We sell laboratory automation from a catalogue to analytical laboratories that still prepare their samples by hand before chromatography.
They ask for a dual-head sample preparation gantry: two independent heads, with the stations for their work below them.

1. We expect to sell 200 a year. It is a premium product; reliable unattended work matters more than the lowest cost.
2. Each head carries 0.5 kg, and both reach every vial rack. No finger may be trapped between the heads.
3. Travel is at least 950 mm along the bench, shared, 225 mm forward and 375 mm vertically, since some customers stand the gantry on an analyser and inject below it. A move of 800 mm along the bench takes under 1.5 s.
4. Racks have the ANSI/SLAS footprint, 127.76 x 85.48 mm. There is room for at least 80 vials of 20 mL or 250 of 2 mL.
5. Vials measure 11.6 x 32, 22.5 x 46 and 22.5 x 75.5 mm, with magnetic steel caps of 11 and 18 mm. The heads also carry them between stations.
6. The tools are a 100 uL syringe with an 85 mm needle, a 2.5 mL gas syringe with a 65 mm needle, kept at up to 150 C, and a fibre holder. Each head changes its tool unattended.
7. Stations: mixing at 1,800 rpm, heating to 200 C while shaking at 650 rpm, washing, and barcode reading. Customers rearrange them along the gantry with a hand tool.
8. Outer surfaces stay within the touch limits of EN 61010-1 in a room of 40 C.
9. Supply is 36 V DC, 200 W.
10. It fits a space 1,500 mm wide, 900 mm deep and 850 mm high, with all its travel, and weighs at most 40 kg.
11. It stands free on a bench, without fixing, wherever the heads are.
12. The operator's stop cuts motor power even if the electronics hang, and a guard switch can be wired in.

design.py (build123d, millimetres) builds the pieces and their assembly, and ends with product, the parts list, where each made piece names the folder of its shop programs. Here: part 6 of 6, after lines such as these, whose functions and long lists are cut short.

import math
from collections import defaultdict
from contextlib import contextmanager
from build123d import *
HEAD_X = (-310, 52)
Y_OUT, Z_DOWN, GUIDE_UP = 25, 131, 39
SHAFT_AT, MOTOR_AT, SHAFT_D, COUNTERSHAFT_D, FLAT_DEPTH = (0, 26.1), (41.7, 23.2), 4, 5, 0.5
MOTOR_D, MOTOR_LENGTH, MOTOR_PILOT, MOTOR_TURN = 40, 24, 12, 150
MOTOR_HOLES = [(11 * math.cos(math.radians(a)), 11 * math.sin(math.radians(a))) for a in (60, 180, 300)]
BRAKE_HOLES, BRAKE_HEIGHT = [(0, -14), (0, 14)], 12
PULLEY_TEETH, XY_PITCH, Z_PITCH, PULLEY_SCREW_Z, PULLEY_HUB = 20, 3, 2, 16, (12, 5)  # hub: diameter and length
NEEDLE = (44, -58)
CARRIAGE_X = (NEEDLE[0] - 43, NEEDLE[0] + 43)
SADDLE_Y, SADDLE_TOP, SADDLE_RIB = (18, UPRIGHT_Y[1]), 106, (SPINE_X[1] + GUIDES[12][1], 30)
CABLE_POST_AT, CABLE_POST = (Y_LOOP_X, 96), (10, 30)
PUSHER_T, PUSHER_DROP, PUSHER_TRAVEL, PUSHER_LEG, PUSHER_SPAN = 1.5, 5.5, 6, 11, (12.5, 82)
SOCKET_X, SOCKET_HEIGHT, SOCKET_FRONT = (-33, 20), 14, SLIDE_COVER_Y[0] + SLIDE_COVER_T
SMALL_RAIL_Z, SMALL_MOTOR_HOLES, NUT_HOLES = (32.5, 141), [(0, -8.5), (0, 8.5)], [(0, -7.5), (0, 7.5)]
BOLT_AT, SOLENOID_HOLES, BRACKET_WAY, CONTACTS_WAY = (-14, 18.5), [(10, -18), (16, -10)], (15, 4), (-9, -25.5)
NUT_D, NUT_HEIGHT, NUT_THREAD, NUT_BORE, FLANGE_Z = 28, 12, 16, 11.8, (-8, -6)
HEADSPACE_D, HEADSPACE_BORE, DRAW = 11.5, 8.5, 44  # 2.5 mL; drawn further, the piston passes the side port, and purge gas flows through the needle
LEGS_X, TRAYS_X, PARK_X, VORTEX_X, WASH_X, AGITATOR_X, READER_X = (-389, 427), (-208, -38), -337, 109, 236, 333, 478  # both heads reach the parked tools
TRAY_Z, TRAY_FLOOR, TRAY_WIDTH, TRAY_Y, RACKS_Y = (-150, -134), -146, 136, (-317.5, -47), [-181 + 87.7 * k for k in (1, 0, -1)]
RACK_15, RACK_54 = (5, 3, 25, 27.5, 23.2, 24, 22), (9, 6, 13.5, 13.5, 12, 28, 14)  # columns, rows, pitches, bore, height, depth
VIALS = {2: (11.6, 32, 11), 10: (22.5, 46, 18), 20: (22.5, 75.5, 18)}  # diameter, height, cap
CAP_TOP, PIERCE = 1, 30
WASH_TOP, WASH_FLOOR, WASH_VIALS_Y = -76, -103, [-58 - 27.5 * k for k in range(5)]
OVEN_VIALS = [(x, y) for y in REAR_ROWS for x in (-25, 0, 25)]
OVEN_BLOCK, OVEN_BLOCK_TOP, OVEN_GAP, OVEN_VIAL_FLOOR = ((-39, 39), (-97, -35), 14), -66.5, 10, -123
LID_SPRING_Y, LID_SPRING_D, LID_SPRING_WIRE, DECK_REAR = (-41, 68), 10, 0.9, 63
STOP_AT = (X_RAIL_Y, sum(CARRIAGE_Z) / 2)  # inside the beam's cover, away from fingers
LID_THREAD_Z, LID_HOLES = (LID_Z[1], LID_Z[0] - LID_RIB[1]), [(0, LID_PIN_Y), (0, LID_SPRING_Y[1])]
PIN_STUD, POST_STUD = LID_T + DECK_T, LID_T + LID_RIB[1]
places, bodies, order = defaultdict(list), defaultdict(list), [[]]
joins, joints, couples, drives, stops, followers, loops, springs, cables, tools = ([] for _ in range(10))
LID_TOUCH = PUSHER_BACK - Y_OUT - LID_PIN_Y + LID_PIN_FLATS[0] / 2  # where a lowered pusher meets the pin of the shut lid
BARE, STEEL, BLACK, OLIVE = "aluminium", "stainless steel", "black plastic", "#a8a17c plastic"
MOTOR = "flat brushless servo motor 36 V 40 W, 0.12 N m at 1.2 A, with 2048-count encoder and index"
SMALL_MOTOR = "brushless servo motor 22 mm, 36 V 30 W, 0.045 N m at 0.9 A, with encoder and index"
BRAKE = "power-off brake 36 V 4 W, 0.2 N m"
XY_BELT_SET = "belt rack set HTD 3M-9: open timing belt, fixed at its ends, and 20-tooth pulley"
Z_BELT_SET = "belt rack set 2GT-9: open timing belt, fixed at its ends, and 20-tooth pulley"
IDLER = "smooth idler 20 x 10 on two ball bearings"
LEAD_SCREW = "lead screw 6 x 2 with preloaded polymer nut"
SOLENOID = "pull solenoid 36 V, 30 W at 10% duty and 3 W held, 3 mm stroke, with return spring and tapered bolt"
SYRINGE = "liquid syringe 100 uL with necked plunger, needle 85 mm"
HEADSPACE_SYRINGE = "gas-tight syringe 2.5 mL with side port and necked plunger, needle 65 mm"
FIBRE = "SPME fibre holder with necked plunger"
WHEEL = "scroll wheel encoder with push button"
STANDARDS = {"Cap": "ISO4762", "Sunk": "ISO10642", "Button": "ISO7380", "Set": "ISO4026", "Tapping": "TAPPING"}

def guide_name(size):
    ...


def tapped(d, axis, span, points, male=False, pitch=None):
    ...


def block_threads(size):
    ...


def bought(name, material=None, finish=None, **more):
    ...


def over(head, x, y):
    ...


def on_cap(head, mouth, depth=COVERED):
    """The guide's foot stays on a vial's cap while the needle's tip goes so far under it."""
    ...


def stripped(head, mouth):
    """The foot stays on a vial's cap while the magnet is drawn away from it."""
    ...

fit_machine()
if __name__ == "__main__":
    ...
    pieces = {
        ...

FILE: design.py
        "Block 12": bought(guide_name(12), "steel", STEEL, grams=34, threads=block_threads(12)),
        "Block 7": bought(guide_name(7), "steel", STEEL, grams=10, threads=block_threads(7)),
        "Motor stator": bought(MOTOR, "steel", "blackened steel", grams=85, threads=tapped(3, "z", (0, 6), MOTOR_HOLES) + tapped(2.5, "z", (MOTOR_LENGTH, MOTOR_LENGTH - 5), BRAKE_HOLES)),
        "Motor rotor": bought(MOTOR, "steel", STEEL, grams=50),
        "Z motor rotor": bought(MOTOR, "steel", STEEL, grams=51),
        "Brake body": bought(BRAKE, "steel", STEEL, grams=45),
        "Brake disc": bought(BRAKE, "steel", STEEL, grams=12),
        "Stage pinion": bought("timing pulley 2GT, 16 teeth, D bore, without flanges", "aluminium", "aluminium"),
        "Stage wheel": bought("timing pulley 2GT, 48 teeth, D bore", "aluminium", "aluminium"),
        "Stage belt": bought("closed timing belt 150-2GT-6", "rubber", "black rubber"),
        "XY pulley": bought(XY_BELT_SET, "aluminium", "aluminium", threads=tapped(3, "y", (PULLEY_HUB[0] / 2, COUNTERSHAFT_D / 2), [(0, PULLEY_SCREW_Z)])),
        "Z pulley": bought(Z_BELT_SET, "aluminium", "aluminium", threads=tapped(3, "y", (PULLEY_HUB[0] / 2, COUNTERSHAFT_D / 2), [(0, PULLEY_SCREW_Z)])),
        "XY belt bight": bought(XY_BELT_SET, "rubber", "black rubber"),
        "Z belt bight": bought(Z_BELT_SET, "rubber", "black rubber"),
        "X belt": bought(XY_BELT_SET, "rubber", "black rubber"),
        "Y belt": bought(XY_BELT_SET, "rubber", "black rubber"),
        "Z belt": bought(Z_BELT_SET, "rubber", "black rubber"),
        "Idler sleeve": bought(IDLER, "steel", STEEL),
        "Idler roller": bought(IDLER, "steel", STEEL),
        "Drive outer ring": bought("flanged ball bearing F695ZZ, 5 x 13 x 4", "steel", STEEL),
        "Drive inner ring": bought("flanged ball bearing F695ZZ, 5 x 13 x 4", "steel", STEEL),
        "Screw outer ring": bought("flanged ball bearing F684ZZ, 4 x 9 x 4", "steel", STEEL),
        "Screw inner ring": bought("flanged ball bearing F684ZZ, 4 x 9 x 4", "steel", STEEL),
        "Shaker outer ring": bought("high-temperature ball bearing 61800-2Z, 10 x 19 x 5, to 200 C", "steel", STEEL),
        "Shaker inner ring": bought("high-temperature ball bearing 61800-2Z, 10 x 19 x 5, to 200 C", "steel", STEEL),
        "Lead screw": bought(LEAD_SCREW, "stainless steel", STEEL),
        "Lead nut": bought(LEAD_SCREW, "acetal", BLACK),
        "Small stator": bought(SMALL_MOTOR, "steel", "blackened steel", grams=75, threads=tapped(2, "z", (0, 5), SMALL_MOTOR_HOLES)),
        "Small rotor": bought(SMALL_MOTOR, "steel", STEEL, grams=20),
        "Lock solenoid": bought(SOLENOID, "steel", STEEL, grams=15, threads=tapped(2, "z", (SOCKET_HEIGHT, SOCKET_HEIGHT + 4), SOLENOID_HOLES)),
        "Lock bolt": bought(SOLENOID, "steel", STEEL),
        "Contact block": bought("spring contact block, 8 gold pins, 2 A", "plastic", BLACK),
        "Contact strip": bought("contact strip, 8 gold pads, with identification chip", "PPS-GF40", BLACK),
        "Magnet": bought("samarium-cobalt magnet 6 x 3", "steel", STEEL),
        "Ring magnet": bought("ring magnet 12 x 6 x 2", "steel", STEEL),
        "Long syringe": bought(SYRINGE, "glass", "clear"),
        "Syringe": bought(HEADSPACE_SYRINGE, "glass", "clear"),
        "Fibre holder": bought(FIBRE, "stainless steel", STEEL),
        "Fibre plunger": bought(FIBRE, "stainless steel", STEEL),
        "Plunger": bought(SYRINGE, "stainless steel", STEEL),
        "Headspace plunger": bought(HEADSPACE_SYRINGE, "stainless steel", STEEL),
        "Rod clip": bought("DIN6799 5"),
        "Jacket heater": bought("cartridge heater 36 V 20 W with Pt1000 and thermal fuse", "steel", STEEL),
        "Cartridge heater": bought("cartridge heater 36 V 30 W with thermal fuse", "steel", STEEL),
        "Oven sensor": bought("Pt1000 probe 4 x 32", "steel", STEEL),
        "Jacket washer": bought("mica washer 3.2 x 8 x 2", "mica", "#b9a98a plastic"),
        "Oven spacer": bought("mica spacer 3.2 x 8 x 10", "mica", "#b9a98a plastic"),
        "Gas valve": bought("2/2 miniature solenoid valve, normally closed, 36 V 1 W, ports for 0.8 mm tube", "PPS-GF40", BLACK, grams=12),
        "Gas seal": bought("ORING 2.5x1.5", "silicone", "black rubber"),
        "Port sleeve": bought("side-port seal of a 2.5 mL headspace syringe, 11 x 16 x 6", "silicone", "black rubber"),
        "Grommet 2": bought("silicone grommet for a 12 mm hole in a 2 mm wall", "silicone", "black rubber"),
        "Grommet 2.5": bought("silicone grommet for a 12 mm hole in a 2.5 mm wall", "silicone", "black rubber"),
        "Grommet 4": bought("silicone grommet for a 12 mm hole in a 4 mm wall", "silicone", "black rubber"),
        "Flex grommet 2": bought("silicone grommet for an 18 mm hole in a 2 mm wall", "silicone", "black rubber"),
        "Flex grommet 2.5": bought("silicone grommet for an 18 mm hole in a 2.5 mm wall", "silicone", "black rubber"),
        "Inlet grommet": bought("oval silicone grommet for a 20 x 6 mm slot in a 3.5 mm wall", "silicone", "black rubber"),
        "Cable clip": bought("screw-on flat cable clamp with snap-shut bar, 9 x 1.2", "nylon", "white plastic"),
        "Bracket bush": bought("nylon cable bush 6 x 7 x 32", "nylon", "white plastic"),
        "Lead bush": bought("nylon cable bush 2.5 x 3.5 x 8", "nylon", "white plastic"),
        "Oven insulation": bought("hood of silica aerogel blanket in glass cloth, layers of 5 and 10 mm, 0.025 W/m K", "aerogel felt", "#d8cfa8 plastic"),
        "Oven mat": bought("mat of silica aerogel blanket in glass cloth, 10 mm, 0.025 W/m K", "aerogel felt", "#d8cfa8 plastic"),
        "Glide pad": bought("push-in glide 12 x 7 of carbon-filled PTFE, stem 4", "PTFE", BLACK),
        "Warning sign": bought("self-adhesive polyester sign 25 x 25, hot surface", "plastic", "#f2c200 plastic"),
        "Oven stud": bought("socket shoulder screw 5 x 20, M4", "stainless steel", STEEL, threads=tapped(4, "z", (0, -7), [(0, 0)], male=True)),
        "Stud washer": bought("PTFE washer 5.2 x 16 x 1.5", "PTFE", "white plastic"),
        "Pusher stud": bought("low-head socket shoulder screw 4 x 2, M3", "stainless steel", STEEL, threads=tapped(3, "z", (0, -4), [(0, 0)], male=True)),
        "Park sensor": bought("inductive proximity sensor 4 mm, 10 to 40 V", "steel", STEEL),
        "Scanner": bought("barcode scan engine with bus interface, 36 V 1 W", "plastic", BLACK, grams=20),
        "Display": bought("colour display module 3.5 inch, 3.3 V", "glass", "#dbe9f4 plastic", grams=35),
        "Wheel encoder": bought(WHEEL, "plastic", "#efece6 plastic"),
        "Scroll wheel": bought(WHEEL, "aluminium", "#bfb3a3 paint"),
        "Strain relief": bought("cable grommet with bend relief, 5 mm cable", "rubber", "black rubber"),
        "Status lamp": bought("LED lamp 3 mm, green, with leads", "plastic", "#1fa84a plastic"),
        "Buffer": bought("FOOT 8x3"),
        "Z stop": bought("end stop for a 12 mm rail, rubber on a steel sleeve, 24 x 8 x 11", "rubber NBR", "black rubber"),
        "Foot pad": bought("FOOT 25x3"),
        "Small foot": bought("FOOT 6x3"),
        "Spacer": bought("nylon spacer 3.2 x 6 x 3", "nylon", "white plastic"),
        "Dowel 4x12": bought("ISO2338 4x12"),
        "Dowel 4x20": bought("ISO2338 4x20"),
        "Locating pin": bought("hardened locating pin 3 x 16 with tapered nose", "stainless steel", STEEL),
        "Dowel 3x16": bought("ISO2338 3x16"),
        "Vial 2 mL": bought("sample vial 2 mL", "glass", "clear", prop=True),
        "Vial 10 mL": bought("sample vial 10 mL", "glass", "clear", prop=True),
        "Vial 20 mL": bought("sample vial 20 mL", "glass", "clear", prop=True),
        "Cap 11": bought("magnetic vial cap 11 mm", "steel", "#c9c8d2 paint", prop=True),
        "Cap 18": bought("magnetic vial cap 18 mm", "steel", "#b89a74 paint", prop=True),
        "Wash cap": bought("snap cap with septum 18 mm", "plastic", "#cfe0e8 plastic", prop=True),
        **{name: bought(f"{STANDARDS[name.split()[0]]} {name.split()[-1]}") for name in places if " screw " in name},
        "Sunk screw M3x25": bought("ISO10642 M3x25 A2", "stainless steel", STEEL),  # stainless, which carries a third of the heat that plain steel does
    }
    axis = [(0, 0)]
    for name, threads in {
        "Stop post": tapped(4, "z", (-1.5, -7), axis, male=True),
        "Cable post": tapped(4, "z", (-1.5, -6), axis, male=True),
        "Saddle": tapped(4, "z", (SADDLE_TOP, 100), [CABLE_POST_AT]),
        "Carriage": tapped(4, "x", (CARRIAGE_X[1], CARRIAGE_X[1] - 9), [STOP_AT]),
        "Lid pin": tapped(4, "z", (-1.5, -PIN_STUD), axis, male=True),
        "Spring post": tapped(4, "z", (-1.5, -POST_STUD), axis, male=True),
        "Oven lid": tapped(4, "z", LID_THREAD_Z, LID_HOLES),
        "Oven block": tapped(4, "z", (OVEN_BLOCK_TOP, OVEN_BLOCK_TOP - 7), [(0, LID_SPRING_Y[0])]),
        "Syringe nut": tapped(NUT_THREAD, "z", (-1.3, FLANGE_Z[1]), axis, male=True, pitch=1),
        **dict.fromkeys(("Tool body", "Headspace body"), tapped(NUT_THREAD, "z", (0, FLANGE_Z[0] + 2), axis, pitch=1)),
    }.items():
        pieces[name]["threads"] = threads

    # Each foot strips its magnet off the cap before it lifts. With Z down far enough to drop the pusher, a carried 20 mL vial still hangs 3 over the oven's lid, even under the 85 mm needle.
    raised = {"z 1": Z_DOWN, "z 2": Z_DOWN, "guide 1": -GUIDE_UP, "guide 2": -GUIDE_UP}
    # x, y and height of each vial's mouth
    sample = TRAYS_X[0], RACKS_Y[2] + RACK_54[3] / 2, TRAY_FLOOR + RACK_54[5] - RACK_54[6] + VIALS[2][1]
    target = TRAYS_X[1], RACKS_Y[2], TRAY_FLOOR + RACK_15[5] - RACK_15[6] + VIALS[20][1]
    heated = AGITATOR_X + OVEN_VIALS[1][0], OVEN_VIALS[1][1], OVEN_VIAL_FLOOR + VIALS[20][1]
    waste = WASH_X, WASH_VIALS_Y[-1], WASH_FLOOR + VIALS[10][1]
    in_oven, before_lid = over(2, *heated[:2]), {"y 2": LID_TOUCH + 0.2, "z 2": Z_DOWN - PUSHER_DROP, "agitator lid": 0}

    product = {
        "name": "CTC PAL DHR dual-head sample preparation gantry",
        "yearly": 200,
        "pieces": pieces,
        "bodies": dict(bodies),
        "joins": joins,
        "joints": joints,
        "couples": couples,
        "drives": drives,
        "stops": stops,
        "followers": followers,
        "loops": loops,
        "springs": springs,
        "tools": tools,
        # Rails: an outside unit, which carries the power switch, gives 36 V and limits at 5.5 A; it feeds the main board's inlet and 6.3 A fuse.
        #   +36V   unswitched, 0.3 A, behind a 1 A fuse: each board's 3.3 V converter (0.5 A), the terminal, park sensors and scan engines
        #   +36VM  5.2 A, through a MOSFET: motors, brakes, locks, valves, heaters. Its gate is held on through the interlock contact and a flip-flop.
        #          The terminal's Stop key clears that flip-flop by a core of its own, past both controllers and the bus, and so does a broken core or an
        #          unplugged terminal. It stays off until the main controller arms it again.
        #          Heads: five ZIF contacts of 1 A side by side, out and back, and flex circuits for 6 A; a head draws 3.9 A with all its drives at rated power.
        #          Modules: Micro-Fit contacts of 8.5 A on 0.75 mm2, plugged in from outside; mixer and agitator together draw 4.1 A.
        #   +3V3   on each board: controller, CAN transceiver, encoders, Pt1000 bridges and display
        # Each drive board has three DRV8313 bridges (2.5 A peak) with inputs for A, B and index, and three switched outputs with flyback diodes;
        # a module's board has one such bridge and two outputs.
        # The slides home on their stops and then on the index; mixer and agitator stop on the index, where their sockets stand as drawn.
        #   carriage board   X and Y motors (1.2 A, 1.9 A peak) and encoders, by 3 mm leads; the purge gas valve (0.03 A), by a 0.8 mm twin lead
        #                    beside the arm's flat cable; fed by the flat cable that rolls in the beam
        #   slide board      Z motor (1.2 A, 1.9 A peak), plunger and guide motors (0.9 A, 1.4 A peak), their encoders, the Z brake (0.11 A),
        #                    the lock (0.83 A pulsed), the tool's heater (0.56 A), Pt1000 and chip, all by short leads on the slide;
        #                    fed by the flat cable that rolls in the arm and then in the tower
        #   mixer board      vortex motor and encoder; fed by the module bus (4 mm)
        #   agitator board   agitator motor and encoder, two cartridge heaters (0.83 A each) and the Pt1000; fed by the bus from the mixer,
        #                    which runs on to the barcode reader
        #   main board       three park sensors (2 mm leads), the status lamp, LAN, and the terminal's 5 mm cable (supply, bus and Stop)
        # Heater leads are PTFE-covered. A 0.8 mm tube takes purge gas from the beam's back through the tower's valve to each tool socket,
        # whose nipple passes it on to the headspace tool's tube, port sleeve and syringe.
        "cables": cables,
        # The legs clamp anywhere along the beam. Where the right one has to stand further in than drawn, both feet are screwed down by their M5 threads.
        "order": order[0],
        "show": [
            {"move": raised, "seconds": 0.3},
            {"move": {**over(1, *sample[:2]), **in_oven, "y 2": LID_TOUCH + 45}, "seconds": 0.9},
            {"move": before_lid, "seconds": 0.2},
            {"move": {**in_oven, "agitator lid": LID_TOUCH - in_oven["y 2"] + 0.2}, "seconds": 0.4},
            {"move": {**on_cap(1, sample[2]), **on_cap(2, heated[2])}, "seconds": 0.3},
            {"move": {**on_cap(1, sample[2], PIERCE), **on_cap(2, heated[2], PIERCE)}, "seconds": 0.3},
            {"move": {"plunger 1": DRAW, "plunger 2": DRAW}, "seconds": 0.4},
            {"move": {**stripped(1, sample[2]), **stripped(2, heated[2])}, "seconds": 0.3},
            {"move": {**raised, "z 2": before_lid["z 2"]}, "seconds": 0.3},
            {"move": before_lid, "seconds": 0.4},
            {"move": raised, "seconds": 0.1},
            {"move": {**over(1, *target[:2]), **over(2, *waste[:2]), "vortex rotor": 720}, "seconds": 0.5},
            {"move": {**on_cap(1, target[2]), **on_cap(2, waste[2])}, "seconds": 0.3},
            {"move": {**on_cap(1, target[2], PIERCE), **on_cap(2, waste[2], PIERCE)}, "seconds": 0.3},
            {"move": {"plunger 1": 0, "plunger 2": 0}, "seconds": 0.4},
            {"move": {**stripped(1, target[2]), **stripped(2, waste[2])}, "seconds": 0.3},
            {"move": raised, "seconds": 0.3},
            {"move": {"x 1": 0, "y 1": 0, "x 2": READER_X - HEAD_X[1] - NEEDLE[0], "y 2": 90, "vortex rotor": 2160, "agitator rotor": 720}, "seconds": 0.9},
        ],
        "spec": {
            "grams": 31000,
            "size": [None, None, 770],
            "volts": 36,
            "watts": 200,
            "hot": {**{f"Cartridge heater-{n}": 200 for n in (1, 2)}, "Jacket heater-1": 150},
        },
    }
